We run fleets of field robots for farmers and charge by the area weeded. In crops sown in rows 762 mm apart, weeds that survive spraying have to be cut between the rows several times a season. We need a battery-powered robot that drives along the gap by itself and mows the weeds without touching the crop.

It works on soft, uneven soil, in dew, dust and light rain, often out of sight of our staff. One person sets the cut height, clears blockages and replaces worn cutters at the field's edge. Leaves must not hide the rows from its sensors, and it must know its heading before it moves off. Anyone nearby must be able to stop it. We charge it on board with the chargers that we own.

| Need | Target or limit |
|---|---|
| Volume | 50 a year |
| Width over everything | 690 mm at most |
| Length, height | 1.4 m, 2.0 m at most |
| Cut width | at least 450 mm |
| Cut height | any setting from 60 to 90 mm, over the full width |
| Clearance behind the cutter | at least 80 mm |
| Mass | 85 kg |
| Speed | at least 1.3 m/s |
| Slope | 15° on soft soil |
| Supply | 51.2 V nominal |
| Run time | 3.5 h at 550 W average |
| View of the rows | from at least 1.4 m up |
| Heading at rest | within 1° |
| Cutter stopped after any stop signal | within 3 s |
| Emergency stop | ISO 13850 |
| Weather | IP54, 0 to 40 °C |
| Cost to build | $16,000 at most |

---

**What the gap and the soil ask for**

For loads I take 97 kg, the estimated sum of the pieces, not the 85 kg target. That is 952 N. With a rolling resistance of 0.15, a 15° slope needs 138 + 246 = 384 N at the tyres.

**Turning where wheels can't swing**

Steered front wheels lose on width. A 330 x 127 mm tyre turned by 30° reaches about 129 mm from its pivot, so a 460 mm track grows to about 720 mm. I use four fixed wheels and steer by skidding.

With a grip of 0.6, turning on the spot takes 0.6 x 952 x 0.184 = 105 N·m. Over the track that is 228 N a side, or 38 N·m at the wheels, plus 12 N·m for rolling.

Four wheel motors would do it, but cost two more gearmotors and another controller. One 500 W gearmotor a side drives both wheels by chain. Its 1.6 N·m x 30 x 0.85 gives 41 N·m rated, with 100 N·m peak. The slope needs 32 N·m a side, and a turn 50 N·m for a short time.

**Chains that stay tight in a closed case**

Each 08B-1 chain has 44 links on 15-tooth sprockets, so its centres are (44 - 15)/2 x 12.7 = 184 mm. If one chain takes the whole peak, it pulls 100/0.0305 = 3.3 kN, against a breaking load near 18 kN. That pull acts 43 mm from the inner axle bearing and bends the 25 mm axle to 92 MPa, which 42CrMo4 carries easily.

The bearing housings have spigots 1.5 mm off centre. Turned round, they move an axle out by up to 3 mm, about 1% of chain wear, without a tensioner in the dirt. The cases are milled from 6061 plate. Housings are turned with both bearing seats bored in one holding, so that the seats line up. Axles and shafts are turned too.

**Two small discs, not one large one**

A single 450 mm sweep needs a guard 188 mm deeper from front to back, while the length limit leaves 144 mm. Driven directly at 3,500 rpm its tips would reach 82 m/s, so it would also need a gear or a slower motor.

Two 262 mm sweeps, 238 mm apart, cut 500 mm with 24 mm of overlap. Their tips run at 48 m/s. The left disc carries its blades below and the right one above, so that the overlapping sweeps can't meet. The price is a 12.5 mm step in the stubble.

Driving on the level at 1.3 m/s takes about 143 x 1.3/0.8 = 230 W of the 550 W and the electronics about 45 W. That leaves each cutter some 137 W, or 0.37 N·m at most; its motor is rated at 1.3 N·m. The blades are laser-cut wear steel, ground on both edges, and swing back from stones.

**Setting the height and guarding the blades**

A floating deck would follow the soil, but needs pivots in the debris. I hang a folded 4 mm carriage on four bolts through slots, with a jack screw that moves it 1.5 mm a turn. The drawback is that a 30 mm bump under the front wheels lifts the blades by 30 x 684/368 = 56 mm. Steel skids, 32 mm below the lower blades, meet ridges first.

A 3 mm aluminium skirt stands 10 mm off the tips. Its front is a comb with 12 mm slots for stems.

**A frame that takes a knock**

The frame's tub is folded from 3 mm 5052, and the rest is welded to it. The same tub in 2 mm steel would weigh nearly twice as much. Laser and brake need no tooling at 50 a year; a moulded shell would spread its tool over too few robots for the cost limit. So the hood and sides are flat facets in 2 mm sheet, with straight bends.

The hood hinges on a boom from the front wall. If the robot drives its nose into a post at peak torque and the tyres don't slip, it pushes with 2 x 100/0.165 = 1.2 kN, 181 mm below the boom's root. The 30 mm box section alone would see about 95 MPa there, near the yield of welded 6061. A strut below it turns most of that bending into thrust. That is a slow push; for a knock at 1.5 m/s, 97 x 1.5²/2 = 109 J, boom and strut have yet to be worked out.

The 15.5 kg battery lies over the rear axle to balance the cutter. The centre of mass is estimated at 36 mm ahead of the wheels' middle and 273 mm up, so the robot tips forward at 148/273 = 0.54 g. The brakes give 0.45 g at most, and the controller ramps at 0.3 g, or at 0.15 g with the nose down.

**Seeing over the leaves**

A camera on the nose would look through the crop. It stands instead on an ash pole clamped to an aluminium mast. The pole and its wood screws are cheap to replace after a branch catches them. The mast clamps are printed in PETG, with the layers running round the mast.

Two satellite antennas, 1,067 mm apart, give heading at rest. A relative error of 10 mm makes 0.5°.

**Current, stops and leads**

The bought 51.2 V, 40 Ah pack holds 2,048 Wh. The motors' current passes an isolator, a 63 A fuse and two contactors in series. The stop button, hood switch and front safety edge each have two contacts, one for each contactor's relay. A reset is needed after any of these stops. Without power the wheel brakes close and the shorted cutter motors slow the discs.

Controllers and computer sit over an outside heat sink with a fan. At full rated load, 5% of 2,300 W and the computer's 25 W make some 140 W of heat, which at 0.1 K/W warms it by 14 K. Every lead that enters the box has a plug at its wall. Those to the hood run along its hinge axis, where they twist instead of bending sharply.

**Building it and getting back in**

The welded frame comes first. Complete drive modules bolt up under it, then the belly plate, carriage, spindles, guard and discs. Side panels and wheels follow, then battery, electronics, mast and hood.

The hood tips forward by 70° after two latches are opened; a slot lets it pass the mast. Chain slack is felt through plugged holes. Blades are changed in sets, on discs that unbolt from below. For that, and to clear the guard, one person must reach under 97 kg; the ramps or stand this takes aren't in the model yet. To take out the battery one removes the tail strap's two screws and two eye bolts, which is slow, but charging is done on board. Do your chargers give 58.4 V at 20 A at most, and fit its socket?

**Check against the brief**

- Width: met, 619 mm over the shut latches. That leaves (762 - 619)/2 = 71.5 mm a side; whether it steers within that is to be tested.
- Length and height: met, 1,256 and 1,731 mm.
- Cut width: met, 500 mm.
- Cut height: missed over the full width. Each disc reaches 60 to 90 mm, but the right one always cuts 12.5 mm higher than the left. One disc must move √(272² - 238²) = 132 mm forward, and the nose and its hinge out of its motor's way, so that both discs can cut level with 10 mm between the sweeps; the robot grows to 1,388 mm, and its tipping limit must be worked out again.
- Clearance: met, 98 mm under the belly's screw heads.
- Mass: missed, about 97 kg estimated. The run time needs 1,925 of the battery's 2,048 Wh, so at least 12 kg would have to come off everything else: would 97 kg, and what a larger pack, the longer nose and a detector for people add, still serve you?
- Speed: met, 1.5 m/s.
- Slope: torque is sufficient; grip on soft soil is to be tested. Downhill, a stop at the full 0.3 g ramp would act like (0.3 + 0.26)/0.97 = 0.58 g on the level, above the 0.54 g at which the robot tips, so the computer, which reads the tilt, lowers the ramp to 0.15 g once the nose points down by more than 5°. At 15° that acts like (0.15 + 0.26)/0.97 = 0.42 g. A stop on the brakes acts there like 0.45/0.97 = 0.46 g; as the tipping limit is an estimate, it must be tried before release.
- Supply: met, 51.2 V.
- Run time: met with a new, warm pack, 3.7 h at 550 W; to be tested near 0 °C, where a pack gives less. Age or cold need take only 6% of its charge for a miss, so a larger pack is needed, which adds to the mass. At full rated load, 45 A, it lasts under an hour.
- View: met, at least 1.54 m at either end of the camera's tilt.
- Heading: to be tested.
- Cutter stop: to be tested; about 2 s is expected.
- ISO 13850: to be tested, with the reach to the one button from all sides; the stop circuit's performance level must be worked out first.
- IP54 and 0 to 40 °C: to be tested, as the tail is open. Splashes from below can reach the camera's plug, which its head only shelters, so camera and plug are bought as a sealed pair, IP65.
- Cost: not costed; parts and labour must be added up before release. Two gearmotors instead of four, and folded sheet without moulds, serve it.

Weak spots remain. The comb keeps feet out, but a finger fits its slots, and a hand or a toe fits under the skirt, which ends 6 mm below the lower blades and so 54 mm above the ground at the 60 mm setting. Narrower slots wouldn't cure that; whether stout stems enter the present ones has to be tested. The safety edge gives less than 20 mm, while braking from 1.5 m/s takes at least 0.25 m. A safety-rated detector must see people ahead and beside the cutter, and stop wheels and discs before contact; its reach has to be worked out for a 15° descent and for discs that take the full 3 s to stop. The model that follows has neither the discs set for a level cut nor this detector, and can't be released without them. One mode of the frame is estimated near 57 Hz, close to the discs' 58 Hz, so the frame's stiffness or the discs' speed must change, and vibration must then be measured.

design.py (build123d, millimetres) builds the pieces and their assembly, and ends with product, the parts list, where each made piece names the folder of its shop programs. Its other words: bodies: what moves as one, the first standing still; joins: how the copies of a body hold; joints: a tree, each at 0 in the pose drawn; stops: copies that meet at the end of a range; loops: pins that close a linkage; couples: gears, screws, belts and cables; rolls: how it runs on the floor; cables: drawn only; order: each copy with the way it comes from, and how far; show: about six seconds of the product at work; along: threaded on before the wire is fixed; yearly: how many are made in a year; spec: the ratings, loads, sizes and flows of such a product; drives: what moves each axis. Part 1 of 5:

FILE: design.py
"""Inter-row weed-cutting robot: four skid-steered wheels, two cutter discs under a tipping hood, and a sensor mast."""
from functools import cache
from math import atan, cos, degrees, radians, sin, tan

from build123d import *


# x forward, y left, z up; the origin is on the ground between the four wheels.
SIDES = (1, -1)  # left, right
CLEAR = {3: 3.4, 4: 4.5, 5: 5.5, 6: 6.6, 8: 9, 10: 11}  # clearance holes
PITCH = {3: 0.5, 4: 0.7, 5: 0.8, 6: 1, 8: 1.25, 10: 1.5, 12: 1.75, 16: 2}
CLINCH = {4: (5.4, 7.9, 2), 5: (6.4, 8.7, 2), 6: (8.7, 11, 4), 8: (10.5, 12.7, 5.5)}  # clinch nuts: shank, body, height
PIN_HOLE = 8.2  # a close hole for a pin or bolt of 8
SHEET, BEND = 2, 2  # the usual sheet and its inside radius

# Wheels: 13 x 5.00-6 on 6 x 3.25 rims, four holes on 4 inches
AXLE_X, AXLE_Z, TRACK = 184, 165, 460
TYRE_R, TYRE_W, LUG_H, LUGS, TYRE_RIB = 165, 127, 10, 22, (120, 2.5)
BEAD_R, BEAD_W, RIM_R, RIM_DISC, WHEEL_PCD = 76, 83, 87, 3, 101.6

# Hood and nose
TAIL_X, CREASE_X = -395, 376
HOOD_SEAM = 0.25  # the hood ends in one straight cut so far behind the crease, under the nose's weld
DECK_Y, DECK_Z, SIDE_Y, EAVE_Z, LIP_Z = 200, 600, 295, 490, 478
BROW_X, BROW_Z, BROW_SLOPE = 556, 546, 41
CHEEK_TOE, CHEEK_TOP, CHEEK_FOOT_X, CHIN_Z = 5, (611, 463), (480, 586), 166
NOSE_X, NOSE_CHAMFER = 655, 25  # the front face and its chamfers
SLOT_W = 90  # passes the mast's clamps by 10 a side
LIGHT_X, LIGHT_BAND, LIGHT_TIP, BEZEL_W, LEDGE = -88, (40, 94), (180, 88), 5, 5  # bands run down the shoulder from the deck
LENS_SCREW = (-100, 57)  # from the crease and from the deck
STOP_X, STOP_HOLE = -102, 22.3
HINGE_X, HINGE_Z, HOOD_OPEN, HOOD_REST, EAR_CLEAR = 628, 200, 70, 72, 1
HINGE_Y, EAR_T, BRACKET_T, BRACKET_Z, SLEEVE_D, SLEEVE_COLLAR = 116, 6, 4, (172, 250), 14, 5
STAY_FOOT, STAY_EYE, STAY_TUBE, STAY_ROD, EYE, CLEVIS_GAP, CLEVIS_T = (344, 410), (631, 360), (18, 30, 255), 8, (16, 10), 11.2, 3  # the hood's gas spring

# Side panels
SIDE_TOP, WAIST_Z, FOOT_Y, FOOT_Z, FOOT_X = 474, 397, 192, 225, (-402, 385)
ARCH_X, ARCH_Z, ARCH_R, FLARE_X, CHEEK_GAP = 353, 363, 155, 425, 7
SEAL_GRIP, SEAL_CAP, SEAL_W, SEAL_WALL, SEAL_TAIL = 3, 5.5, 8, 1.5, 70  # the hood's lip squeezes the cap by 1.5
TAB_H, FLAP_X, FLAP_W, FLAP_H, FLAP_T, FLAP_PITCH = 28, -386, 38, 100, 3, 16  # the flap hangs 15 behind the lugs when the chain is fully taken up
LATCH_X, LATCH_Z, LATCH_W, LATCH_OUT, LATCH_OPEN, LATCH_HOLES, KEEPER, KEEPER_Z = -336, 424, 20, 10, 40, (12, 28), (18, 10, 4), 480
SIDE_SCREW_X, SIDE_STUD_Z = (89, 103), 418
SIDE_STUD_X, BRACE_STUDS = (-160, 300), ((-362, 298), (-362, 352), (322, 352))  # flush clinch studs

# Mast, camera and antennas
MAST_X, MAST_D, MAST_WALL, MAST_JOINT, TOP_D, MAST_TOP, MAST_LAP = -193, 50, 2, 1279, 45, 1724, 150
POLE_D, POLE_OUT, POLE_Z = 25, 50, (850, 1730)
CLAMP_Z, CLAMP_H, CLAMP_WALL, CLAMP_EAR, CLAMP_SCREW_Y, CLAMP_GAP = (862, 1065), 40, 8, 35, 30, 1
WRAP_Z, WRAP_H, MAST_TIE_Z = (658, 754, 984, 1231), 46, 1355
POLE_SCREW_L, POLE_SCREW_SINK = 25, 6  # the saddles' screw heads lie so far under the mast's seat
HEAD_OUT, HEAD_Z, HEAD_TILT, HEAD_SWING, HEAD_BACK = 27, 1585, 9, 20, 14
HEAD, CAMERA, HEAD_WALL, CAMERA_SCREW = (140, 38, 32), (124, 29, 27), 3, -8
USB_C, CAMERA_PLUG = (8.4, 2.6, 6.5), (9, 12, 22)  # the socket in the camera's end and its angled plug
TRIPOD, TRIPOD_DEPTH, THUMB_L = (6.35, 1.27), 7, 9  # 1/4-20 UNC
BOOM, BOOM_TIP = (330, 40, 20), -557
ANTENNA_X, PLANE_D, PUCK_D, PUCK_H = (-522, 545), 140, 64, 20
ANTENNA_STUD, ANTENNA_PITCH, ANTENNA_HOLE = 15.875, 2.309, 16.5  # 5/8-11 UNC
MOUNT_D, MOUNT_BORE, MOUNT_TOP, GROMMET = 60, 36, 6, (6, 12, 16)  # the grommet's hole passes an SMA plug
AERIAL_Y, AERIAL_Z, AERIAL_L, AERIAL_DROP = 46, (538, 563), 105, 18
POST_W, POST_TOP, RESET_Z, RESET_D = 28, 577, 500, 16

# Frame
FRAME_T, FRAME_BEND, RELIEF = 3, 4, (4, 7)  # a bend's relief: width and depth
TUB_Y, TUB_Z, TUB_X, FLANGE_X, FLANGE_OUT, FLOOR_WINDOW, DRAINS = 152, (225, 400), (-340, 302), (-120, 290), 184, (110, 266, 180), ((-200, 0), (270, 0))
TAIL_BRACE_Z, FRONT_BRACE_Z, BRACE_TAB, BRACE_SLOT = (275, 372), (332, 388), 42, 9
WALL_T, FRONT_Y, FRONT_Z, FRONT_WINDOW = 5, 156, (170, 404), (200, 285, 350)
BRIDGE_X, BRIDGE_Z, WELD_LAND, STEP_Z, STEP_W = (-255, -131), (408, 458), 5, 414, 80
CROSS_TUBE, HINGE_TUBE, STRUT_TUBE, BAR_TUBE = (50, 25, 3, 4), (30, 30, 2.5, 3), (25, 25, 2, 3), (25, 40, 2.5, 3)  # box sections: width, height, wall and corner
CROSS_Z, STRUT_Z, HINGE_BAR_X, HINGE_TUBE_DROP, TIE_AT = 381, 258, 585, 30, (90, 160)
FENDER_X, FENDER_Y, FENDER_TAIL, FENDER_LIP = (-200, 340), 158, (-305, 330), 430
FLANGE_Y, FENDER_SCREW_X, MOUNT_X = 170, (-108, 115), (-78, 278)
BELLY_X, BELLY_KICK = (-290, 235), (283, 160)
CURTAIN_Y, CURTAIN_Z, CURTAIN_H = (-110, 0, 110), 198, 100
SOCKET_FLANGE, SOCKET_H, SOCKET_PCD, SOCKET_BOLT = (90, 6), 70, 76, 52
TRIM_L, WALL_SCREWS = 200, ((40, 335), (165, 335))

# Wheel drives. z runs outward from the chain case's outer face.
CASE_R, CASE_H, CASE_WALL, POCKET_R, RIM_SCREW_R = 60, 56, 12, 47, 53.5
CASE_SCREW_X, CASE_SCREW_Z, COVER_SCREW_X, MOTOR_SCREW_X, COVER_TAP, MOTOR_TAP = (-120, -70, 70, 120), -25, 115, 45, 11, 16
SEAT_GRIP = 0.02  # N7: the axles' and spindles' outer rings sit tight in aluminium
SEAT_SLIP = 0.01  # H7: the drive bearing is pressed onto its shaft first, and slides into its blind seat by hand
COVER_T, COVER_HOLE, CASE_FLOOR, BAY_X, BAY_W, BAY_R = 2.5, 44, 4, (24, 144), 90, 10
DOWEL, DOWEL_X, DOWEL_DEPTH, SIGHT_AT, SIGHT_D = (6, 20), 25, 10, (92, 25), 32
DIAMOND_SHANK, DIAMOND_D, DIAMOND_LAND, DIAMOND_RELIEF = 6.02, 5.95, 1.2, 30  # the gearmotor's second pin, p6 in its H7 hole; its head takes up 0.2 either way between the holes
HOUSING_FLANGE, HOUSING_D, HOUSING_BOSS, HOUSING_SPIGOT, SPIGOT_PLAY, SPIGOT_L, HOUSING_END, HOUSING_PCD = (98, 8), 62, 66, 62, 0.04, 11, 60, 80
ECCENTRIC, ECCENTRIC_STEPS, RING_CORD, RING_SEAT = 1.5, 16, 2, 2.8  # the O-ring is squeezed 18% in its chamfer
AXLE_D, AXLE_COLLAR, AXLE_BEARING, AXLE_BEARING_Z, AXLE_END = 25, 32, (25, 52, 15), (-8, 33), (-46, 126)
HUB_Z, HUB_D, HUB_BOSS, HUB_T, CUP, HUB_WASHER = (62, 96), 120, 45, 10, (66, 72, 12), (17, 40, 6)
CHAIN_PITCH, TEETH, LINKS, ROLLER_D, PLATE_H, TOOTH_W = 12.7, 15, 44, 8.5, 11.8, 7.2  # ISO 606 08B-1; a run can sag 10.5 in its pocket
SPROCKET_Z, SPROCKET_L, SPROCKET_HUB = -47, 28, 45
DRIVE_BEARING, DRIVE_END = (17, 30, 7), -140
KEY, LONG_KEY, SMALL_KEY, COUPLING_KEY = (8, 7, 22), (8, 7, 50), (5, 5, 16), (5, 5, 12)  # DIN 6885 A
AXLE_THREAD, SPINDLE_THREAD, RELIEF_W = (16, 13), (12, 9.4), 4  # thread and its relief
GEARMOTOR_FLANGE, GEARMOTOR_AXIS, GEARMOTOR_END, OUTLET_X, OUTLET_L = (110, 118, 8), -46, 372, -356, 37

# Cutter. On a spindle z runs up from the carriage's deck.
CUT_HEIGHT, CUT_TRAVEL = 72, 30  # 42 to 102 above the ground
SPINDLE_X, SPINDLE_Y, SWEEP_D = 500, 119, 262  # 500 wide; the sweeps overlap by 24, the right one 12.5 above the left
CARRIAGE_T, CARRIAGE_R, CARRIAGE_Y, CARRIAGE_END, CARRIAGE_TOP, CARRIAGE_TOE = 4, 5, (148, 192), 560, 402, 26
HEIGHT_BOLT_Y, HEIGHT_BOLT_Z, FORK_Y, FORK_Z, FORK_X, SCALE_STEP = 130, (356, 244), (22, 52), (211, 298), 525, 10
GUSSET_Y, GUSSET_T, GUSSET = 58, 3, (215, 195)
HEIGHT_WASHER = (6.4, 18, 1.6)  # the carriage stands off the wall on four, close beside its side walls
JACK_AT, JACK_L, JACK_LUG, JACK_LUG_Z, JACK_NUT, JACK_NUT_Z, JACK_PLAY = (333, 34), 120, (24, 6), 396, (36, 32, 20), 338, 0.2
GUARD_T, GUARD_GAP, GUARD_LAP, GUARD_POST, GUARD_POSTS = 3, 10, 6, (16, 80), ((385, 136), (548, 160))  # the skirt stands 10 off the tips and ends 6 below the lower blades
COMB_PITCH, COMB_SLOT, COMB_H = 40, 12, 30
SKID_T, SKID_DROP, SKID, SKID_TOE, SKID_BOLT = 3, 32, (140, 28), (50, 30), (24, 30)  # the sole runs 32 below the lower blades
EDGE, EDGE_RAIL = (20, 22), (20, 2.5)  # the safety edge's cushion and its rail: depth and height
SPINDLE_FLANGE, SPINDLE_BODY, SPINDLE_END, MOTOR_PILOT, MOTOR_PCD = (104, 12), 52, -103, 70, 90
SPINDLE_BEARING, SPINDLE_BEARING_Z, SPINDLE_SEAL_Z = (17, 40, 12), (-92, -58), -102
SPINDLE_FOOT, COUPLING_Z, COUPLING_D, COUPLING_HUB, MOTOR_SHAFT = -138, (-42, -2), 32, 16, 14
DISC_Z, DISC_T, DISC_D, DISC_PILOT, DISC_PLAY, DISC_PCD, DISC_HUB, DISC_WINDOW = -119, 3, 196, 28, 0.05, 44, (25, 56), (124, 54)
BLADES, BLADE_PCD, BLADE_W, BLADE_T, BLADE_BEVEL, BUSH, BLADE_WASHER = 3, 172, 30, 3, 30, (14, 22, 3.5), (8.4, 24, 3)

# Battery and electronics. The battery lies over the rear axle, against the cutter's weight. Units: centre, size, fixing holes.
BATTERY, RUNNER, RUNNER_Y, BATTERY_PLUG_AT, PAD_T, PAD_SET = (280, 294, 176), (20, 8), 102, (-305, -45), 6, 4.5
STRAP_T, STRAP_Y, STRAP_Z, STRAP_LIP, STRAP_SCREW, TOW_EYE = 3, 190, (280, 364), 18, (172, 345), (172, 305)
PANEL_UNITS = {"isolator": (-100, (60, 60, 36), 38), "charge": (-5, (44, 44, 36), 30), "fuse": (90, (44, 64, 36), 30)}  # on the strap: y, size, screws
BOX_X, BOX_Y, BOX_Z, BOX_FOOT, RUBBER_MOUNT = (-60, 260), 190, (425, 523), (52, 26, 3), (20, 20)
LID_SKIRT, LID_SEAL, LID_SQUEEZE, LID_PLAY = 30, 6, 2, 0.3
PORT_Z, LARGE, SMALL = 473, 20, 12  # sockets in the box: wall (rear 0, front 1), y, z, thread
PORTS = {
    "plus": (0, 135, PORT_Z, LARGE), "minus": (0, 101, PORT_Z, LARGE), "left drive": (0, 67, PORT_Z, LARGE), "right drive": (0, -67, PORT_Z, LARGE),
    "left cutter": (1, 100, PORT_Z, LARGE), "right cutter": (1, -110, PORT_Z, LARGE),
    "hood": (0, 36, PORT_Z, SMALL), "reset": (0, 12, PORT_Z, SMALL), "Wi-Fi": (0, -12, PORT_Z, SMALL), "cellular": (0, -36, PORT_Z, SMALL), "fan": (0, -45, 447, SMALL),
    "service": (0, -100, PORT_Z, SMALL), "camera": (0, -124, PORT_Z, SMALL), "rear antenna": (0, -148, PORT_Z, SMALL),
    "edge": (1, 140, PORT_Z, SMALL), "stop": (1, -28, PORT_Z, SMALL), "lights": (1, -52, PORT_Z, SMALL), "front antenna": (1, -76, PORT_Z, SMALL),
}
CLIP, CLIP_EYE, CLIP_Y, THIN_LEAD = (20, 1.5), (13, 4.6), -92, 4
FAN_AT, FAN, FAN_PITCH, FAN_GAP, FAN_WIRE, BRACKET_SHEET = (100, -25), (120, 25), 105, 5, 1.6, 1.5
SINK, SINK_BASE, SINK_FINS, SINK_STUD = (200, 220, 23), 4, (27, 1.2), (90, 75)
BOARD, BOARD_CORNER, BOARD_AT, STANDOFF_H = (120, 80, 1.6), 3, (175, -88), 10
BOARD_PLUGS = {"12 V": (38, 33), "edge": (20, 33), "contactors": (-2, 33), "hood": (-24, 33), "reset": (-42, 33), "fan": (-52, 18), "computer": (-52, -2), "stop": (38, 12), "lights": (38, -8)}
UNITS = {
    "drive": ((45, 20), (85, 98, 26), [(a * 35, b * 56) for a in SIDES for b in SIDES]),
    "cutter": ((155, 20), (85, 98, 26), [(a * 35, b * 56) for a in SIDES for b in SIDES]),
    "contactor A": ((-3, 135), (50, 50, 56), [(a * 34, 0) for a in SIDES]),
    "contactor B": ((79, 135), (50, 50, 56), [(a * 34, 0) for a in SIDES]),
    "fuses": ((153, 134), (60, 56, 30), [(0, b * 36) for b in SIDES]),
    "converter": ((219, 134), (60, 56, 30), [(0, b * 36) for b in SIDES]),
    "computer": ((43, -115), (96, 104, 56), [(a * 56, b * 40) for a in SIDES for b in SIDES]),
    "receiver": ((173, -155), (60, 44, 30), [(a * 38, 0) for a in SIDES]),
}


# ---------------------------------------------------------------- helpers
X, Y, Z = Vector(1, 0, 0), Vector(0, 1, 0), Vector(0, 0, 1)
BOTTOM, TOP = (Align.CENTER, Align.CENTER, Align.MIN), (Align.CENTER, Align.CENTER, Align.MAX)


def at(origin, z=Z, x=None):
    """A place whose z axis points along z."""
    return Location(Plane(origin, x_dir=x or (Y if abs(Vector(z).normalized().X) > 0.9 else X), z_dir=z))


def polar(radius, angle):
    return radius * cos(radians(angle)), radius * sin(radians(angle))


def circle_of(diameter, count, start=45):
    return [polar(diameter / 2, start + 360 * k / count) for k in range(count)]


def corners(dx, dy, centre=(0, 0)):
    return [(centre[0] + a * dx, centre[1] + b * dy) for a in (-1, 1) for b in (-1, 1)]


def outline(points, plane=Plane.XY):
    """A sketch through points (u, v); a third number rounds that corner, a negative one chamfers it."""
    with BuildSketch(plane) as sketch:
        turn = sum(a[0] * b[1] - b[0] * a[1] for a, b in zip(points, [*points[1:], points[0]]))
        Polygon(*[p[:2] for p in (points if turn > 0 else points[::-1])], align=None)
        for u, v, size in (p for p in points if len(p) == 3):
            corner = sketch.vertices().sort_by_distance((u, v, 0))[0]
            if size > 0:
                fillet(corner, size)
            else:
                chamfer(corner, -size)
    return sketch.sketch


def turn(profile, mode=Mode.ADD):
    """Revolves a half section of (diameter, z) points about z."""
    revolve(outline([(p[0] / 2, *p[1:]) for p in profile], Plane.XZ), Axis.Z, mode=mode)


def box_section(section, plane):
    width, height, wall, corner = section
    with BuildSketch(plane) as sketch:
        RectangleRounded(width, height, corner)
        RectangleRounded(width - 2 * wall, height - 2 * wall, corner - wall, mode=Mode.SUBTRACT)
    return sketch.sketch


def holes(places, diameter, plane=Plane.XY, depth=8):
    with Locations(plane), Locations(*places):
        Hole(diameter / 2, depth)


def blind_holes(places, diameter, depth, plane=Plane.XY, tapped=False):
    """Holes down from the plane that end in a drill's point; a tapped one is drilled three pitches further."""
    core, end = (diameter - PITCH[diameter], depth + 3 * PITCH[diameter]) if tapped else (diameter, depth)
    with Locations(plane), Locations(*places):
        Cylinder(diameter / 2, depth, align=TOP, mode=Mode.SUBTRACT)
        Cylinder(core / 2, end, align=TOP, mode=Mode.SUBTRACT)
        with Locations((0, 0, -end)):
            Cone(0, core / 2, core / 2 / tan(radians(59)), align=TOP, mode=Mode.SUBTRACT)


def normal_of(facet):
    points = [Vector(p[:3]) for p in facet]
    return sum((a.cross(b) for a, b in zip(points, points[1:] + points[:1])), Vector()).normalized()


def shared_edge(one, other):
    """The number of the edge of one facet that the other has too, and the other facet wound to suit."""
    for wound in (other, other[::-1]):
        for i in range(len(one)):
            for k in range(len(wound)):
                if Vector(one[i - 1][:3]) == Vector(wound[k][:3]) and Vector(one[i][:3]) == Vector(wound[k - 1][:3]):
                    return i, wound
    return None, other


def fold(facets, inward, t=SHEET, r=BEND, welded_to=(), gap=0, relief=0):
    """Bends one sheet through flat facets, each a list of corners (x, y, z and perhaps a radius) on its outer face.
    The metal lies inward of the first facet; each later one is bent from the first that it shares an edge with.
    Other shared edges are weld seams, cut back until their inner corners meet. A relief shortens each bend at both ends."""
    facets, bends = list(facets), []
    if normal_of(facets[0]).dot(Vector(inward)) > 0:
        facets[0] = facets[0][::-1]
    for k in range(1, len(facets)):
        parent = next(i for i in range(k) if shared_edge(facets[i], facets[k])[0] is not None)
        facets[k] = shared_edge(facets[parent], facets[k])[1]
        bends.append((parent, k))
    flats, folds = [], {}
    for i, facet in enumerate(facets):
        n, points, back = normal_of(facet), [Vector(p[:3]) for p in facet], [0] * len(facet)
        ways = [(b - a).normalized() for a, b in zip(points[-1:] + points, points)]
        for k, other in enumerate([*facets, *welded_to]):
            edge, other = shared_edge(facet, other)
            if k != i and edge is not None:
                angle, convex = n.get_angle(normal_of(other)), normal_of(other).dot(ways[edge].cross(n)) > 0
                bent = (i, k) in bends or (k, i) in bends
                back[edge] = (r + t * convex if bent else t) * tan(radians(angle / 2)) + (0 if bent else gap / 2)
                folds[i, k] = edge, ways[edge], angle, convex
        flat = []
        for j, point in enumerate(points):
            k = (j + 1) % len(points)
            flat.append(point + (ways[k] * back[j] - ways[j] * back[k]) / n.dot(ways[j].cross(ways[k])))
        flats.append(flat)
    for i, facet in enumerate(facets):
        n = normal_of(facet)
        for k in [parent for parent, child in bends if child == i]:
            (edge, way, angle, convex), base = folds[k, i], normal_of(facets[k])
            start, own = flats[k][edge - 1], folds[i, k][0]
            reach = sorted((p - start).dot(way) for p in (start, flats[k][edge], flats[i][own - 1], flats[i][own]))[1:3]
            a, b = start + way * (reach[0] + relief), start + way * (reach[1] - relief)
            hinge = Axis(a - base * (r + t), way) if convex else Axis(a + base * r, -way)
            revolve(Face(Wire.make_polygon([a, b, b - base * t, a - base * t])), hinge, angle)
        plane = Plane(flats[i][0], x_dir=flats[i][1] - flats[i][0], z_dir=n)
        extrude(outline([(*tuple(plane.to_local_coords(p))[:2], *corner[3:]) for p, corner in zip(flats[i], facet)], plane), amount=-t)


def other_side(facet):
    return [(p[0], -p[1], *p[2:]) for p in facet]


def across(half):
    """A facet that is symmetric about the centre plane, from its left half."""
    return [*half, *other_side(half)[::-1]]


def pan(base, rim, t=SHEET, r=BEND, relief=0):
    """A wall bent from each edge of a level facet to the rim's height, with a seam at each corner."""
    walls = [[a, b, (*b[:2], rim), (*a[:2], rim)] for a, b in zip(base, base[1:] + base[:1])]
    fold([base, *walls], Z * (rim - base[0][2]), t, r, gap=0.3, relief=relief)


def meet(*planes):
    return tuple(planes[0].intersect(planes[1]).intersect(planes[2]))


def through(a, b, c):
    return Plane(a, z_dir=normal_of([a, b, c]))


# ---------------------------------------------------------------- hood and nose: one weldment that tips forward
def on_cheek(x, z):
    return x, SIDE_Y - (x - CREASE_X) * tan(radians(CHEEK_TOE)), z


def cheek_edge_x(z):
    return CREASE_X + (CHEEK_FOOT_X[0] - CREASE_X) * (LIP_Z - z) / (LIP_Z - CHIN_Z)


RIDGE, EAVE, LIP = (CREASE_X, DECK_Y, DECK_Z), (CREASE_X, SIDE_Y, EAVE_Z), (CREASE_X, SIDE_Y, LIP_Z)
TEMPLE_TIP, JAW, CHIN = on_cheek(*CHEEK_TOP), on_cheek(CHEEK_FOOT_X[0], CHIN_Z), on_cheek(CHEEK_FOOT_X[1], CHIN_Z)
TEMPLE_PLANE = through(RIDGE, EAVE, TEMPLE_TIP)
CROWN_PLANE = through(RIDGE, (CREASE_X, 0, DECK_Z), (BROW_X, 0, BROW_Z))
BROW_PLANE = Plane((BROW_X, 0, BROW_Z), z_dir=(sin(radians(BROW_SLOPE)), 0, cos(radians(BROW_SLOPE))))
CHAMFER_PLANE = through(TEMPLE_TIP, CHIN, tuple(Vector(CHIN) + Vector(polar(100, NOSE_CHAMFER - 90))))
FACE_PLANE = Plane.YZ.offset(NOSE_X)
BROW_TOP, BROW_MID = meet(CROWN_PLANE, BROW_PLANE, TEMPLE_PLANE), meet(BROW_PLANE, TEMPLE_PLANE, CHAMFER_PLANE)
FACE_TOP, FACE_FOOT = meet(BROW_PLANE, CHAMFER_PLANE, FACE_PLANE), meet(Plane.XY.offset(CHIN_Z), CHAMFER_PLANE, FACE_PLANE)

DECK = across([(TAIL_X, DECK_Y, DECK_Z), RIDGE])
SHOULDER = [(TAIL_X, DECK_Y, DECK_Z), RIDGE, EAVE, (TAIL_X, SIDE_Y, EAVE_Z)]
HOOD_LIP = [(TAIL_X, SIDE_Y, EAVE_Z), EAVE, LIP, (TAIL_X, SIDE_Y, LIP_Z, 3)]
CROWN, BROW, NOSE_FACE = across([RIDGE, BROW_TOP]), across([BROW_TOP, BROW_MID, FACE_TOP]), across([FACE_TOP, FACE_FOOT])
TEMPLE = [RIDGE, BROW_TOP, BROW_MID, TEMPLE_TIP, EAVE]
CHEEK = [EAVE, TEMPLE_TIP, CHIN, (*JAW, 4), LIP]
CHAMFER = [TEMPLE_TIP, BROW_MID, FACE_TOP, FACE_FOOT, CHIN]


def light_plane(side, tip=False):
    """On a shoulder, or on the nose ahead of it: x forward from the crease, y down the slope."""
    ridge, eave, front = (Vector(p[0], side * p[1], p[2]) for p in (RIDGE, EAVE, TEMPLE_TIP))
    down = (eave - ridge).normalized()
    ahead = (front - ridge) - down * (front - ridge).dot(down) if tip else X
    return Plane(ridge, x_dir=ahead, z_dir=ahead.cross(down))


def light_outline(inset, end):
    (top, bottom), rear = LIGHT_BAND, LIGHT_X - CREASE_X + inset
    return [(rear, top + inset, 1), (end, top + inset), (end, bottom - inset), (rear, bottom - inset, 1)]


def tip_outline(inset, start):
    (top, bottom), (length, tip) = LIGHT_BAND, LIGHT_TIP
    upper, lower = (tip - top) / length, (tip - bottom) / length
    top, bottom = top + inset * (1 + upper**2) ** 0.5, bottom - inset * (1 + lower**2) ** 0.5
    end = (bottom - top) / (upper - lower)
    return [(start, top + upper * start), (end, top + upper * end, 0.8), (start, bottom + lower * start)]


MOUNT_FOOT = Plane((ANTENNA_X[1] - 10, 0, meet(CROWN_PLANE, Plane.XZ, Plane.YZ.offset(ANTENNA_X[1] - 10))[2]), x_dir=Y, z_dir=(DECK_Z - BROW_Z, 0, BROW_X - CREASE_X))
MOUNT_SCREWS = [(22, 0), (-22, 0)]


def make_hood():
    with BuildPart() as hood:
        fold([DECK, SHOULDER, other_side(SHOULDER), HOOD_LIP, other_side(HOOD_LIP)], -Z)
        split(bisect_by=Plane.YZ.offset(CREASE_X - HOOD_SEAM), keep=Keep.BOTTOM)
        with BuildSketch(Plane.XY.offset(DECK_Z)):  # the mast's slot, open to the tail
            SlotCenterPoint((TAIL_X, 0), (MAST_X, 0), SLOT_W)
        extrude(amount=-SHEET, mode=Mode.SUBTRACT)
        holes([(STOP_X, 0)], STOP_HOLE, Plane.XY.offset(DECK_Z))
        for side in SIDES:
            extrude(outline(light_outline(BEZEL_W + LEDGE, -20), light_plane(side)), amount=2 * SHEET, both=True, mode=Mode.SUBTRACT)
    return hood.part


def make_nose_top():
    with BuildPart() as top:
        fold([BROW, CROWN, NOSE_FACE], -Z, welded_to=[DECK, TEMPLE, other_side(TEMPLE), CHAMFER, other_side(CHAMFER)])
        holes(MOUNT_SCREWS, CLEAR[4], MOUNT_FOOT)
        holes([(0, 0)], GROMMET[1], MOUNT_FOOT)  # antenna lead
    return top.part


@cache
def make_left_cheek():
    with BuildPart() as cheek:
        fold([CHEEK, TEMPLE, CHAMFER], -Y, welded_to=[SHOULDER, HOOD_LIP, CROWN, BROW, NOSE_FACE])
        extrude(outline(tip_outline(BEZEL_W + LEDGE, 20), light_plane(1, tip=True)), amount=2 * SHEET, both=True, mode=Mode.SUBTRACT)
    return cheek.part


def make_right_cheek():
    return mirror(make_left_cheek(), Plane.XZ)


def make_light_bezel():
    with BuildPart() as bezel:
        extrude(outline(light_outline(0, -0.2)), amount=SHEET)
        extrude(outline(light_outline(BEZEL_W, 0)), amount=SHEET, mode=Mode.SUBTRACT)
    return bezel.part


def make_light_lens():
    with BuildPart() as lens:
        extrude(outline(light_outline(BEZEL_W + 0.3, -0.2)), amount=SHEET)
        holes([LENS_SCREW], CLEAR[4])
    return lens.part


def make_tip_bezel():
    with BuildPart() as bezel:
        extrude(outline(tip_outline(0, 0.2)), amount=SHEET)
        extrude(outline(tip_outline(BEZEL_W, 0)), amount=SHEET, mode=Mode.SUBTRACT)
    return bezel.part


def make_tip_lens():
    with BuildPart() as lens:
        extrude(outline(tip_outline(BEZEL_W + 0.3, 0.2)), amount=SHEET)
    return lens.part


def make_light_bar():
    """Sealed LED bar that is bonded behind the window."""
    with BuildPart() as bar:
        extrude(outline(light_outline(2, -10)), amount=SHEET)
        extrude(outline(light_outline(BEZEL_W + LEDGE + 1, -21)), amount=2 * SHEET)
        extrude(outline(light_outline(BEZEL_W + LEDGE + 1, -21)), amount=-SHEET)
        holes([LENS_SCREW], 4)
    return bar.part


BRACKET_Y, NOSE_INSIDE = HINGE_Y + SLEEVE_COLLAR + 0.5, NOSE_X - SHEET


def make_hinge_bracket():
    """Welded inside the nose, its bends close to the nose's stiff corners."""
    x, y, (low, high) = NOSE_INSIDE, BRACKET_Y + BRACKET_T, BRACKET_Z
    ear = [(x, y, low), (x, y, high), (x - 24, y, high, 5), (HINGE_X - 17, y, HINGE_Z + 12, 20), (HINGE_X - 17, y, low, 14)]
    with BuildPart() as bracket:
        fold([across(ear[:2]), ear, other_side(ear)], -X, BRACKET_T, 5)
        holes([(HINGE_X, HINGE_Z)], SLEEVE_D + 0.3, Plane.XZ, 2 * HINGE_Y)
    return bracket.part


def make_stay_rib():
    """Two make the gas spring's clevis, and carry its pull to the hinge bracket and the brow's crease."""
    (x, z), step, top = STAY_EYE, BRACKET_Z[1], round(FACE_TOP[2]) - 8
    web = NOSE_INSIDE - BRACKET_T
    with BuildPart() as rib:
        extrude(outline([(NOSE_INSIDE, step), (NOSE_INSIDE, top), (NOSE_INSIDE - 10, top, 3), (x - 12, z + 12, 15), (x - 12, z - 12, 15), (web - 10, step - 28, 3), (web, step - 28), (web, step)]), amount=CLEVIS_T)
        holes([STAY_EYE], PIN_HOLE)
    return rib.part


STAY_WAY = Vector(STAY_EYE[0] - STAY_FOOT[0], 0, STAY_EYE[1] - STAY_FOOT[1])
EYE_OPEN = Vector(HINGE_X, HINGE_Z) + (Vector(STAY_EYE) - Vector(HINGE_X, HINGE_Z)).rotate(Axis.Z, -HOOD_OPEN)
STAY_SHUT, STAY_OPEN, STAY_STROKE, ROD_GUIDE = STAY_WAY.length, (EYE_OPEN - Vector(STAY_FOOT)).length, 180, 15


def stay_eye(z, neck):
    diameter, width = EYE
    with Locations((0, 0, z)):
        Cylinder(diameter / 2, width, rotation=(90, 0, 0))
        Box(12, width, abs(neck), align=BOTTOM if neck > 0 else TOP)
    holes([(0, z)], 8.1, Plane.XZ, width)


def make_gas_spring():
    """z runs from its foot's eye toward the rod's."""
    diameter, start, end = STAY_TUBE
    with BuildPart() as tube:
        turn([(0, start), (diameter, start, 2), (diameter, end, 2), (STAY_ROD + 0.1, end), (STAY_ROD + 0.1, end - ROD_GUIDE), (diameter - 2, end - ROD_GUIDE), (diameter - 2, start + 5), (0, start + 5)])
        stay_eye(0, start + 1)
    return tube.part


def make_gas_spring_rod():
    """Its piston meets the rod's guide when the hood is open."""
    piston, diameter = STAY_TUBE[2] - ROD_GUIDE - (STAY_OPEN - STAY_SHUT), STAY_TUBE[0] - 2.1
    with BuildPart() as rod:
        turn([(0, piston - 10), (diameter, piston - 10), (diameter, piston), (STAY_ROD, piston), (STAY_ROD, STAY_SHUT - 15), (0, STAY_SHUT - 15)])
        stay_eye(STAY_SHUT, -20)
    return rod.part


CLEVIS_Y, E_CLIP = CLEVIS_GAP / 2 + CLEVIS_T, (6, 12, 0.7)  # DIN 6799: groove, outside, thickness
STAY_PIN_L, STAY_PIN_PLAY = 22, 0.4  # at the head and at the clip: eye and pin have room for the scatter of a welded clevis
CLIP_GROOVE = 2 * (CLEVIS_Y + STAY_PIN_PLAY)


def make_stay_pin():
    groove, end = CLIP_GROOVE + E_CLIP[2] + 0.05, STAY_PIN_L
    with BuildPart() as pin:
        turn([(0, -2), (12, -2, -0.5), (12, 0), (8, 0), (8, CLIP_GROOVE), (E_CLIP[0], CLIP_GROOVE), (E_CLIP[0], groove), (8, groove), (8, end, -0.8), (0, end)])
    return pin.part


def make_stay_clip():
    groove, outside, thickness = E_CLIP
    with BuildPart() as clip:
        turn([(groove, 0), (outside, 0), (outside, thickness), (groove, thickness)])
        Box(outside, 5.3, 2 * thickness, align=(Align.MIN, Align.CENTER, Align.CENTER), mode=Mode.SUBTRACT)
    return clip.part


def make_cable_clip():
    """Self-adhesive; the leads run through along x."""
    (side, base), (width, height) = CLIP, CLIP_EYE
    with BuildPart() as clip:
        with BuildSketch():
            RectangleRounded(side, side, 2)
        extrude(amount=base)
        Box(6, width + 3, base + height + 1.5, align=BOTTOM)
        with Locations((0, 0, base)):
            Box(6, width, height, align=BOTTOM, mode=Mode.SUBTRACT)
    return clip.part


def make_latch_keeper():
    with BuildPart() as keeper:
        length, out, thick = KEEPER
        extrude(outline([(-length / 2, 0), (length / 2, 0), (length / 2, out, 2), (-length / 2, out, 2)]), amount=thick)
    return keeper.part


# ---------------------------------------------------------------- side panels
def on_lean(x, z):
    return x, FOOT_Y + (SIDE_Y - FOOT_Y) * (z - FOOT_Z) / (WAIST_Z - FOOT_Z), z


BAND_TIP, WAIST_TIP = (cheek_edge_x(SIDE_TOP) - CHEEK_GAP, SIDE_Y, SIDE_TOP), (cheek_edge_x(WAIST_Z) - CHEEK_GAP, SIDE_Y, WAIST_Z)
FLARE_TIP = (JAW[0] - CHEEK_GAP, JAW[1], CHIN_Z)
BAND = [(TAIL_X, SIDE_Y, SIDE_TOP), BAND_TIP, WAIST_TIP, (TAIL_X, SIDE_Y, WAIST_Z)]
LEAN = [BAND[3], WAIST_TIP, on_lean(FOOT_X[1], FOOT_Z), on_lean(ARCH_X, FOOT_Z), (*on_lean(ARCH_X, ARCH_Z), ARCH_R), (*on_lean(-ARCH_X, ARCH_Z), ARCH_R), on_lean(-ARCH_X, FOOT_Z), on_lean(FOOT_X[0], FOOT_Z)]
FLARE = [WAIST_TIP, FLARE_TIP, (*meet(through(WAIST_TIP, FLARE_TIP, LEAN[2]), Plane.XY.offset(CHIN_Z), Plane.YZ.offset(FLARE_X)), 10), LEAN[2]]
TAB = [LEAN[6], LEAN[7], (FOOT_X[0], FOOT_Y, FOOT_Z - TAB_H, 3), (FLAP_X + FLAP_W / 2, FOOT_Y, FOOT_Z - TAB_H, 3)]
FLAP_Z, LEAN_ANGLE = FOOT_Z - 15, degrees(atan((SIDE_Y - FOOT_Y) / (WAIST_Z - FOOT_Z)))
FLAP_HOLES = [(-FLAP_PITCH / 2, 0), (FLAP_PITCH / 2, 0)]
SWITCH_AT, SWITCH_HOLES, MAGNET = (-270, 463), (-18, 18), (25, 6, 6)  # hood switch


def brace_studs(side, inward=0):
    """On the leaning facet or so far inside it; z points inward and y up the slope."""
    out, up = polar(1, LEAN_ANGLE)
    return [at((x, side * on_lean(x, z)[1], z), (0, -side * out, up), X * side) * Pos(0, 0, inward) for x, z in BRACE_STUDS]


def side_panel(switch):
    with BuildPart() as panel:
        fold([LEAN, BAND, FLARE, TAB], -Y)
        band = Plane.XZ.offset(-SIDE_Y)
        holes([(x, SIDE_STUD_Z) for x in SIDE_STUD_X], 5, band)
        holes([(x, SIDE_STUD_Z) for x in SIDE_SCREW_X], CLEAR[5], band)
        with Locations(*brace_studs(1)):
            Hole(5 / 2, 2 * SHEET)
        holes([(LATCH_X, LATCH_Z + z) for z in LATCH_HOLES], CLEAR[4], band)
        holes([(FLAP_X + x, FLAP_Z) for x, _ in FLAP_HOLES], CLEAR[5], Plane.XZ.offset(-FOOT_Y))
        if switch:
            holes([(SWITCH_AT[0] + x, SWITCH_AT[1]) for x in SWITCH_HOLES], 4, band)
    return panel.part


def make_left_side():
    return side_panel(switch=True)


def make_right_side():
    return mirror(side_panel(switch=False), Plane.XZ)


def edge_seal(length, sheet=SHEET):
    """Sponge rubber edge trim: x along the sheet's edge, y out from it, z across the sheet."""
    jaw = sheet / 2 + SEAL_WALL
    half = [(0, sheet / 2), (-SEAL_GRIP, sheet / 2), (-SEAL_GRIP, jaw), (0, jaw), (1.5, SEAL_W / 2), (SEAL_CAP, SEAL_W / 2, 1.5)]
    with BuildPart() as seal:
        extrude(outline([*half, *[(y, -z, *r) for y, z, *r in half[::-1]]], Plane.YZ), amount=length)
    return seal.part


def seal_place(facet, edge, side, skip=0):
    """On an edge of a side panel's facet, some way along it."""
    facet = facet if side > 0 else other_side(facet)
    a, b, n = Vector(facet[edge]), Vector(facet[edge + 1]), normal_of(facet)
    way, outward = (b - a).normalized(), n if n.Y * side > 0 else -n
    return at(a + way * skip - outward * SHEET / 2, -n, way)


TOP_SEAL, BAND_SEAL, CHEEK_SEAL = round(BAND_TIP[0] - TAIL_X), 76, round((Vector(FLARE_TIP) - Vector(WAIST_TIP)).length) + SEAL_TAIL


def make_top_seal():
    return edge_seal(TOP_SEAL)


def make_band_seal():
    return edge_seal(BAND_SEAL)


def make_cheek_seal():
    return edge_seal(CHEEK_SEAL)


def make_shelf_trim():
    """Holds the battery down from the mast bridge's edges."""
    return edge_seal(TRIM_L, FRAME_T)


def make_mud_flap():
    with BuildPart() as flap:
        with BuildSketch():
            with Locations((0, 12 - FLAP_H / 2)):
                RectangleRounded(FLAP_W, FLAP_H, 5)
            with Locations(*FLAP_HOLES):
                Circle(CLEAR[5] / 2, mode=Mode.SUBTRACT)
        extrude(amount=FLAP_T)
    return flap.part


def make_flap_strip():
    with BuildPart() as strip:
        with BuildSketch():
            RectangleRounded(FLAP_PITCH + 20, 18, 3)
            with Locations(*FLAP_HOLES):
                Circle(CLEAR[5] / 2, mode=Mode.SUBTRACT)
        extrude(amount=SHEET)
    return strip.part


def make_latch_base():
    """Over-centre draw latch, from its pivot: x along the pin, y up, z out from the panel."""
    with BuildPart() as base:
        with Locations((0, 13, -LATCH_OUT)):
            Box(LATCH_W + 6, 44, 6, align=BOTTOM)
        with Locations(*[(s * (LATCH_W / 2 + 1.75), 0, -3) for s in SIDES]):
            Box(2.5, 12, 14)
        Cylinder(2, LATCH_W + 6, rotation=(0, 90, 0))
        with Locations(*[(0, y, -LATCH_OUT) for y in LATCH_HOLES]):
            Cylinder(2, 6, align=BOTTOM, mode=Mode.SUBTRACT)
    return base.part


def make_latch_lever():
    """Its ramp draws the hood down onto the seal. Lever, link and threaded hook are drawn as one piece."""
    hook = KEEPER_Z + KEEPER[2] - LATCH_Z
    with BuildPart() as lever:
        extrude(outline([(-10, 3.5), (-3.5, 0), (-3.5, -3.5, 3), (5, -3.5), (12, 2), (hook, 2), (hook, -3), (hook + 2.5, -8.5), (hook + 4, -8.5), (hook + 4, 4.5, 3), (-10, 4.5)], Plane.YZ), amount=LATCH_W / 2, both=True)
        holes([(0, 0)], 4.1, Plane.YZ, LATCH_W)
    return lever.part


# ---------------------------------------------------------------- wheels, bought as mounted pairs
def make_tyre():
    w, bead, crown = TYRE_W / 2, BEAD_W / 2, TYRE_R - LUG_H

    def section(points):
        return outline([*points, *[(r, -z, *c) for r, z, *c in points[::-1]]], Plane.YZ)

    with BuildPart() as lug:  # a chevron bar from the crown out over the shoulder
        extrude(outline([(-12, -2), (3, -2), (24, 30), (35, w + 1), (17, w + 1), (8, 32)], Plane.YZ), amount=TYRE_R + 1)
        revolve(section([(crown - 18, w), (crown - 9, w), (crown + 1, w - 5), (TYRE_R - 2.5, w - 14), (TYRE_R, w - 27)]), Axis.Z, mode=Mode.INTERSECT)
    with BuildPart() as tyre:
        revolve(section([(BEAD_R, bead), (RIM_R + 1, bead), (RIM_R + 18, w - 1, 25), (crown, w - 1, 30)]), Axis.Z)
        with Locations(*[(0, 0, s * (w - TYRE_RIB[1])) for s in SIDES]):  # a rib round each sidewall
            Torus(*TYRE_RIB)
        with Locations(*[Rot(0, 0, 360 * k / LUGS) for k in range(LUGS)]):
            add(lug.part)
        with Locations(*[Rot(0, 0, 360 * (k + 0.5) / LUGS) for k in range(LUGS)]):
            add(mirror(lug.part, Plane.XY, mode=Mode.PRIVATE))
        revolve(section([(BEAD_R - 1, bead - 7), (RIM_R + 3, bead - 7), (RIM_R + 20, w - 6, 20), (crown - 5, w - 6, 25)]), Axis.Z, mode=Mode.SUBTRACT)
    return tyre.part


def make_rim():
    """Pressed steel rim; z = 0 is the face that meets the hub."""
    bead, well = BEAD_W / 2, BEAD_R - 7
    outer = [(well, 12), (BEAD_R, 20), (BEAD_R, bead), (RIM_R - 2, bead), (RIM_R, bead + 4), (RIM_R - 1.5, bead + 5), (RIM_R - 3, bead + 1.6), (BEAD_R - 1.6, bead + 1.6, 2), (BEAD_R - 1.6, 20.6), (well - 1.6, 12.6)]
    with BuildPart() as rim:
        revolve(outline([*outer, *[(r, -z, *c) for r, z, *c in outer[::-1]]], Plane.XZ), Axis.Z)
        Cylinder(well - 1, RIM_DISC, align=BOTTOM)
        holes([(0, 0)], 45.4)
        holes(circle_of(WHEEL_PCD, 4), CLEAR[10])
        with Locations(Pos(well - 4, 0, 10) * Rot(0, -25, 0)):  # valve stem
            Cylinder(3.5, 28, align=BOTTOM)
    return rim.part


# ---------------------------------------------------------------- mast, camera and antennas
MAST_FOOT, TOP_FOOT = STEP_Z - 4, MAST_JOINT - MAST_LAP
MAST_BOLT_Z, LAP_BOLT_Z = BRIDGE_Z[1] + SOCKET_BOLT, (TOP_FOOT + 25, MAST_JOINT - 65)


def make_lower_mast():
    with BuildPart() as mast:
        with BuildSketch():
            Circle(MAST_D / 2)
            Circle(MAST_D / 2 - MAST_WALL, mode=Mode.SUBTRACT)
        extrude(amount=MAST_JOINT - MAST_FOOT)
        holes([(0, MAST_BOLT_Z - MAST_FOOT)], CLEAR[6], Plane.XZ, MAST_D)
        holes([(0, z - MAST_FOOT) for z in LAP_BOLT_Z], CLEAR[5], Plane.XZ, MAST_D)
    return mast.part


def make_upper_mast():
    with BuildPart() as mast:
        with BuildSketch():
            Circle(TOP_D / 2)
            Circle(TOP_D / 2 - MAST_WALL, mode=Mode.SUBTRACT)
        extrude(amount=MAST_TOP - TOP_FOOT)
        holes([(0, z - TOP_FOOT) for z in LAP_BOLT_Z], CLEAR[5], Plane.XZ, MAST_D)
    return mast.part


SOCKET_PROFILE = [(MAST_D + 0.4, 0, -0.5), (SOCKET_FLANGE[0], 0, -0.5), (*SOCKET_FLANGE, -0.5), (MAST_D + 12, SOCKET_FLANGE[1]), (MAST_D + 12, SOCKET_H, -0.5), (MAST_D + 0.4, SOCKET_H, -1)]


def make_mast_socket():
    """Stands on the mast bridge, where the mast lines it up with the step below before its screws are tightened."""
    with BuildPart() as socket:
        turn(SOCKET_PROFILE)
        holes(circle_of(SOCKET_PCD, 4), CLEAR[6])
        holes([(0, SOCKET_BOLT)], CLEAR[6], Plane.XZ, MAST_D)
    return socket.part


def make_mast_cap():
    """Ribbed polythene tube plug; its ribs are drawn bent back as they sit."""
    bore = TOP_D - 2 * MAST_WALL
    ribs = [p for z in (-5, -9, -13) for p in ((bore - 2, z + 0.6), (bore + 0.08, z + 0.6), (bore + 0.08, z), (bore - 2, z - 0.6))]
    with BuildPart() as cap:
        turn([(0, 7), (TOP_D, 7, 2), (TOP_D, 0), (bore - 2, 0), *ribs, (bore - 2, -15), (bore - 5, -15), (bore - 5, 3), (0, 3)])
    return cap.part


def clamp_half(back):
    """Half a split collar, on the +x side of the mast, with ears that are back deep."""
    with BuildSketch() as half:
        Circle(MAST_D / 2 + CLAMP_WALL)
        RectangleRounded(2 * back, 2 * CLAMP_EAR, 1)
        Circle(MAST_D / 2, mode=Mode.SUBTRACT)
        with Locations((CLAMP_GAP / 2, 0)):
            Rectangle(200, 200, align=(Align.MAX, Align.CENTER), mode=Mode.SUBTRACT)
    return half.sketch


CLAMP_SCREWS, CAP_EAR, INSERT_L = [(s * CLAMP_SCREW_Y, CLAMP_H / 2) for s in SIDES], 12, 8


def make_clamp_cap():
    with BuildPart() as cap:
        extrude(clamp_half(CAP_EAR), amount=CLAMP_H)
        holes(CLAMP_SCREWS, CLEAR[4], Plane.YZ, MAST_D)
        with Locations(Plane.YZ.offset(CAP_EAR)), Locations(*CLAMP_SCREWS):
            Cylinder(4, MAST_D, align=BOTTOM, mode=Mode.SUBTRACT)
    return cap.part


def insert_holes(places, size, plane):
    """For brass heat-set inserts, down from the plane."""
    with Locations(plane), Locations(*places):
        Cylinder((size + 1) / 2, INSERT_L + 2, align=TOP, mode=Mode.SUBTRACT)


SADDLE_FACE = Plane((CLAMP_GAP / 2, 0, 0), x_dir=Y, z_dir=-X)
SADDLE_INSERTS = [(y, -z) for y, z in CLAMP_SCREWS]
POLE_SCREW_SEAT = at((MAST_D / 2 + POLE_SCREW_SINK, 0, CLAMP_H / 2), -X)


def make_pole_saddle():
    with BuildPart() as saddle:
        extrude(clamp_half(16), amount=CLAMP_H)
        extrude(outline([(MAST_D / 2, 0), (14, -28), (POLE_OUT - 8, -16, 2), (POLE_OUT - 8, 16, 2), (14, 28)]), amount=CLAMP_H)
        holes([(0, 0)], MAST_D, depth=CLAMP_H)
        holes([(POLE_OUT, 0)], POLE_D, depth=CLAMP_H)
        insert_holes(SADDLE_INSERTS, 4, SADDLE_FACE)
        with Locations(POLE_SCREW_SEAT):  # wood screw into the pole
            CounterSinkHole(CLEAR[4] / 2, 4, POLE_D, 90)
            Cylinder(4.25, 2 * POLE_SCREW_SINK, align=BOTTOM, mode=Mode.SUBTRACT)
    return saddle.part


BRACKET_SCREW_Z, BRACKET_FACE = (HEAD_Z + 30, HEAD_Z + 48), POLE_D / 2 + 4
POLE_SCREW_Z, PILOT_D = (*[z + CLAMP_H / 2 for z in CLAMP_Z], *BRACKET_SCREW_Z), 2.8  # pilot holes


def make_camera_pole():
    with BuildPart() as pole:
        Cylinder(POLE_D / 2, POLE_Z[1] - POLE_Z[0], align=BOTTOM)
        holes([(0, z - POLE_Z[0]) for z in POLE_SCREW_Z], PILOT_D, Plane.YZ, POLE_D)
    return pole.part


LUG_T = 8


def make_camera_bracket():
    """From the tilt pivot; the head's back meets the lug's two horns at the ends of its swing."""
    def horn(angle, reach):
        (x, z), (dx, dz) = polar(HEAD_BACK, angle), polar(reach, angle + 90)
        return x + dx, z + dz

    up, down, face = HEAD_TILT + HEAD_SWING, HEAD_TILT - HEAD_SWING, BRACKET_FACE - HEAD_OUT
    with BuildPart() as bracket:
        extrude(outline([(7 - HEAD_OUT, -12), (face, -12, 2), (face, 12, 2), (7 - HEAD_OUT, 12)], Plane.XY.offset(-16)), amount=BRACKET_SCREW_Z[1] - HEAD_Z + 24)
        extrude(outline([(face - 1, -14), horn(down, -11), horn(down, -3), polar(HEAD_BACK - 1.5, HEAD_TILT), horn(up, 3), horn(up, 11), (face - 1, 19)], Plane.XZ), amount=-LUG_T)
        holes([(-HEAD_OUT, 0)], POLE_D, depth=100)
        holes([(0, 0)], CLEAR[5], Plane.XZ, 2 * LUG_T)
        with Locations(*[at((face, 0, z - HEAD_Z), X) for z in BRACKET_SCREW_Z]):
            CounterSinkHole(CLEAR[4] / 2, 4, 10, 90)
    return bracket.part


HEAD_X, CAMERA_TOP = HEAD_BACK + HEAD[0] / 2, HEAD[2] / 2 - HEAD_WALL
CAMERA_X, USB_AT = HEAD_X + CAMERA_PLUG[0] / 2, Pos(-CAMERA[0] / 2, 0, -CAMERA[2] / 2)


def make_camera_head():
    """Sun hood, open below, from the tilt pivot."""
    with BuildPart() as head:
        with Locations((HEAD_X, 0, 0)):
            Box(*HEAD)
        fillet(head.edges().filter_by(Axis.Z) + head.edges().group_by(Axis.Z)[-1], 2.5)
        with Locations((HEAD_X, 0, CAMERA_TOP)):
            Box(CAMERA[0] + CAMERA_PLUG[0] + 1, CAMERA[1] + 1, HEAD[2], align=TOP, mode=Mode.SUBTRACT)
        extrude(outline([(-8, -8, 7), (HEAD_BACK + 1, -8), (HEAD_BACK + 1, 8), (-8, 8, 7)], Plane.XZ), amount=LUG_T)
        holes([(0, 0)], CLEAR[5], Plane.XZ, 2 * LUG_T)
        holes([(CAMERA_X + CAMERA_SCREW, 0)], CLEAR[6], depth=HEAD[2])
    return head.part

def make_depth_camera():
    """Stereo depth camera that looks down; z = 0 is its back."""
    with BuildPart() as camera:
        with BuildSketch():
            SlotOverall(*CAMERA[:2])
        extrude(amount=-CAMERA[2])
        holes([(x, 0) for x in (-32, -18, 4, 32)], 9, Plane.XY.offset(-CAMERA[2]), 1)
        holes([(CAMERA_SCREW, 0)], TRIPOD[0], depth=TRIPOD_DEPTH)
        with BuildSketch(Plane(USB_AT.position, x_dir=Y, z_dir=X)):
            SlotOverall(*USB_C[:2])
        extrude(amount=USB_C[2], mode=Mode.SUBTRACT)
    return camera.part


def make_camera_plug():
    """Angled USB-C plug; the head's wall keeps it in, and its lead leaves downward, behind the lenses. Its sealing collar is left out."""
    length, width, height = CAMERA_PLUG
    with BuildPart() as plug:
        extrude(outline([(-length, -width / 2, 2), (0, -width / 2, 1), (0, width / 2, 1), (-length, width / 2, 2)], Plane.XY.offset(5)), amount=-height)
        with BuildSketch(Plane.YZ):
            SlotOverall(USB_C[0] - 0.1, USB_C[1] - 0.1)
        extrude(amount=USB_C[2] - 0.2)
    return plug.part


def make_thumb_screw():
    with BuildPart() as screw:
        turn([(0, -THUMB_L), (TRIPOD[0], -THUMB_L, -0.6), (TRIPOD[0], 0), (10, 0), (10, 14), (16, 14), (16, 21, 2), (0, 21)])
    return screw.part


BOOM_Z, BOOM_SCREW_X = DECK_Z - BOOM[2], (-55, -105)  # screws from the mast


def make_antenna_boom():
    """From the mast's axis."""
    with BuildPart() as boom:
        with Locations((BOOM_TIP - MAST_X, 0, 0)):
            Box(*BOOM, align=(Align.MIN, Align.CENTER, Align.MIN))
        holes([(ANTENNA_X[0] - MAST_X, 0)], ANTENNA_HOLE, depth=BOOM[2])
        holes([(x, 0) for x in BOOM_SCREW_X], CLEAR[5], depth=BOOM[2])
    return boom.part


def make_boom_saddle():
    """Clamp half with a shelf under the antenna boom."""
    reach = 15 - BOOM_SCREW_X[1]
    with BuildPart() as saddle:
        extrude(clamp_half(16), amount=CLAMP_H)
        extrude(outline([(MAST_D / 2 + 2, 0), (40, 0), (reach, CLAMP_H - 14, 4), (reach, CLAMP_H), (MAST_D / 2 + 2, CLAMP_H)], Plane.XZ), amount=12, both=True)
        insert_holes(SADDLE_INSERTS, 4, SADDLE_FACE)
        insert_holes([(-x, 0) for x in BOOM_SCREW_X], 5, Plane.XY.offset(CLAMP_H))
    return saddle.part


def make_ground_plane():
    with BuildPart() as disc:
        with BuildSketch():
            Circle(PLANE_D / 2)
            Circle(ANTENNA_HOLE / 2, mode=Mode.SUBTRACT)
        extrude(amount=SHEET)
    return disc.part


STUD_L = 34


def make_antenna():
    with BuildPart() as puck:
        turn([(0, PUCK_H), (PUCK_D - 6, PUCK_H - 2, 9), (PUCK_D, 0), (ANTENNA_STUD, 0), (ANTENNA_STUD, -STUD_L, -1), (0, -STUD_L)])
    return puck.part


def make_antenna_mount():
    """A hollow post that straddles the brow of the nose."""
    toe = tuple(Vector(BROW_X, BROW_Z) + Vector(polar(20, -BROW_SLOPE)))[:2]
    with BuildPart() as mount:
        with Locations((ANTENNA_X[1], 0, DECK_Z)):
            Cylinder(MOUNT_D / 2, 100, align=TOP)
        fillet(mount.edges().group_by(Axis.Z)[-1], 2)
        extrude(outline([(CREASE_X, DECK_Z), (BROW_X, BROW_Z), toe, (NOSE_X, toe[1]), (NOSE_X, 400), (CREASE_X, 400)], Plane.XZ), amount=MOUNT_D, both=True, mode=Mode.SUBTRACT)
        with Locations((ANTENNA_X[1], 0, DECK_Z - MOUNT_TOP)):
            Cylinder(MOUNT_BORE / 2, 100, align=TOP, mode=Mode.SUBTRACT)
        holes([(ANTENNA_X[1], 0)], ANTENNA_HOLE, Plane.XY.offset(DECK_Z), 10)
        insert_holes(MOUNT_SCREWS, 4, -MOUNT_FOOT)
    return mount.part


def make_grommet():
    bore, groove, outside = GROMMET
    with BuildPart() as grommet:
        turn([(bore, 1.5), (outside, 1.5, 0.7), (outside, 0), (groove, 0), (groove, -SHEET), (outside, -SHEET), (outside, -SHEET - 1.5, 0.7), (bore, -SHEET - 1.5)])
    return grommet.part


BLACK_LEAD, BLUE_LEAD, LEAD_D = 240, 185, 6  # where the two leads lie round the mast


def make_cable_wrap():
    """Tape round the mast and its two leads."""
    with BuildSketch() as bundle:
        Circle(MAST_D / 2)
        spread = 38
        for angle in (BLACK_LEAD, BLUE_LEAD):
            Polygon((0, 0), polar(MAST_D / 2 - 0.1, angle - spread), polar(MAST_D / 2 + LEAD_D + 1, angle - 5), polar(MAST_D / 2 + LEAD_D + 1, angle + 5), polar(MAST_D / 2 - 0.1, angle + spread), align=None)
        Polygon((0, 0), polar(MAST_D / 2 + LEAD_D + 1, BLUE_LEAD + 5), polar(MAST_D / 2 + LEAD_D + 1, BLACK_LEAD - 5), align=None)
    with BuildPart() as wrap:
        with BuildSketch():
            offset(bundle.sketch, 1)
            add(bundle.sketch, mode=Mode.SUBTRACT)
        extrude(amount=WRAP_H)
    return wrap.part
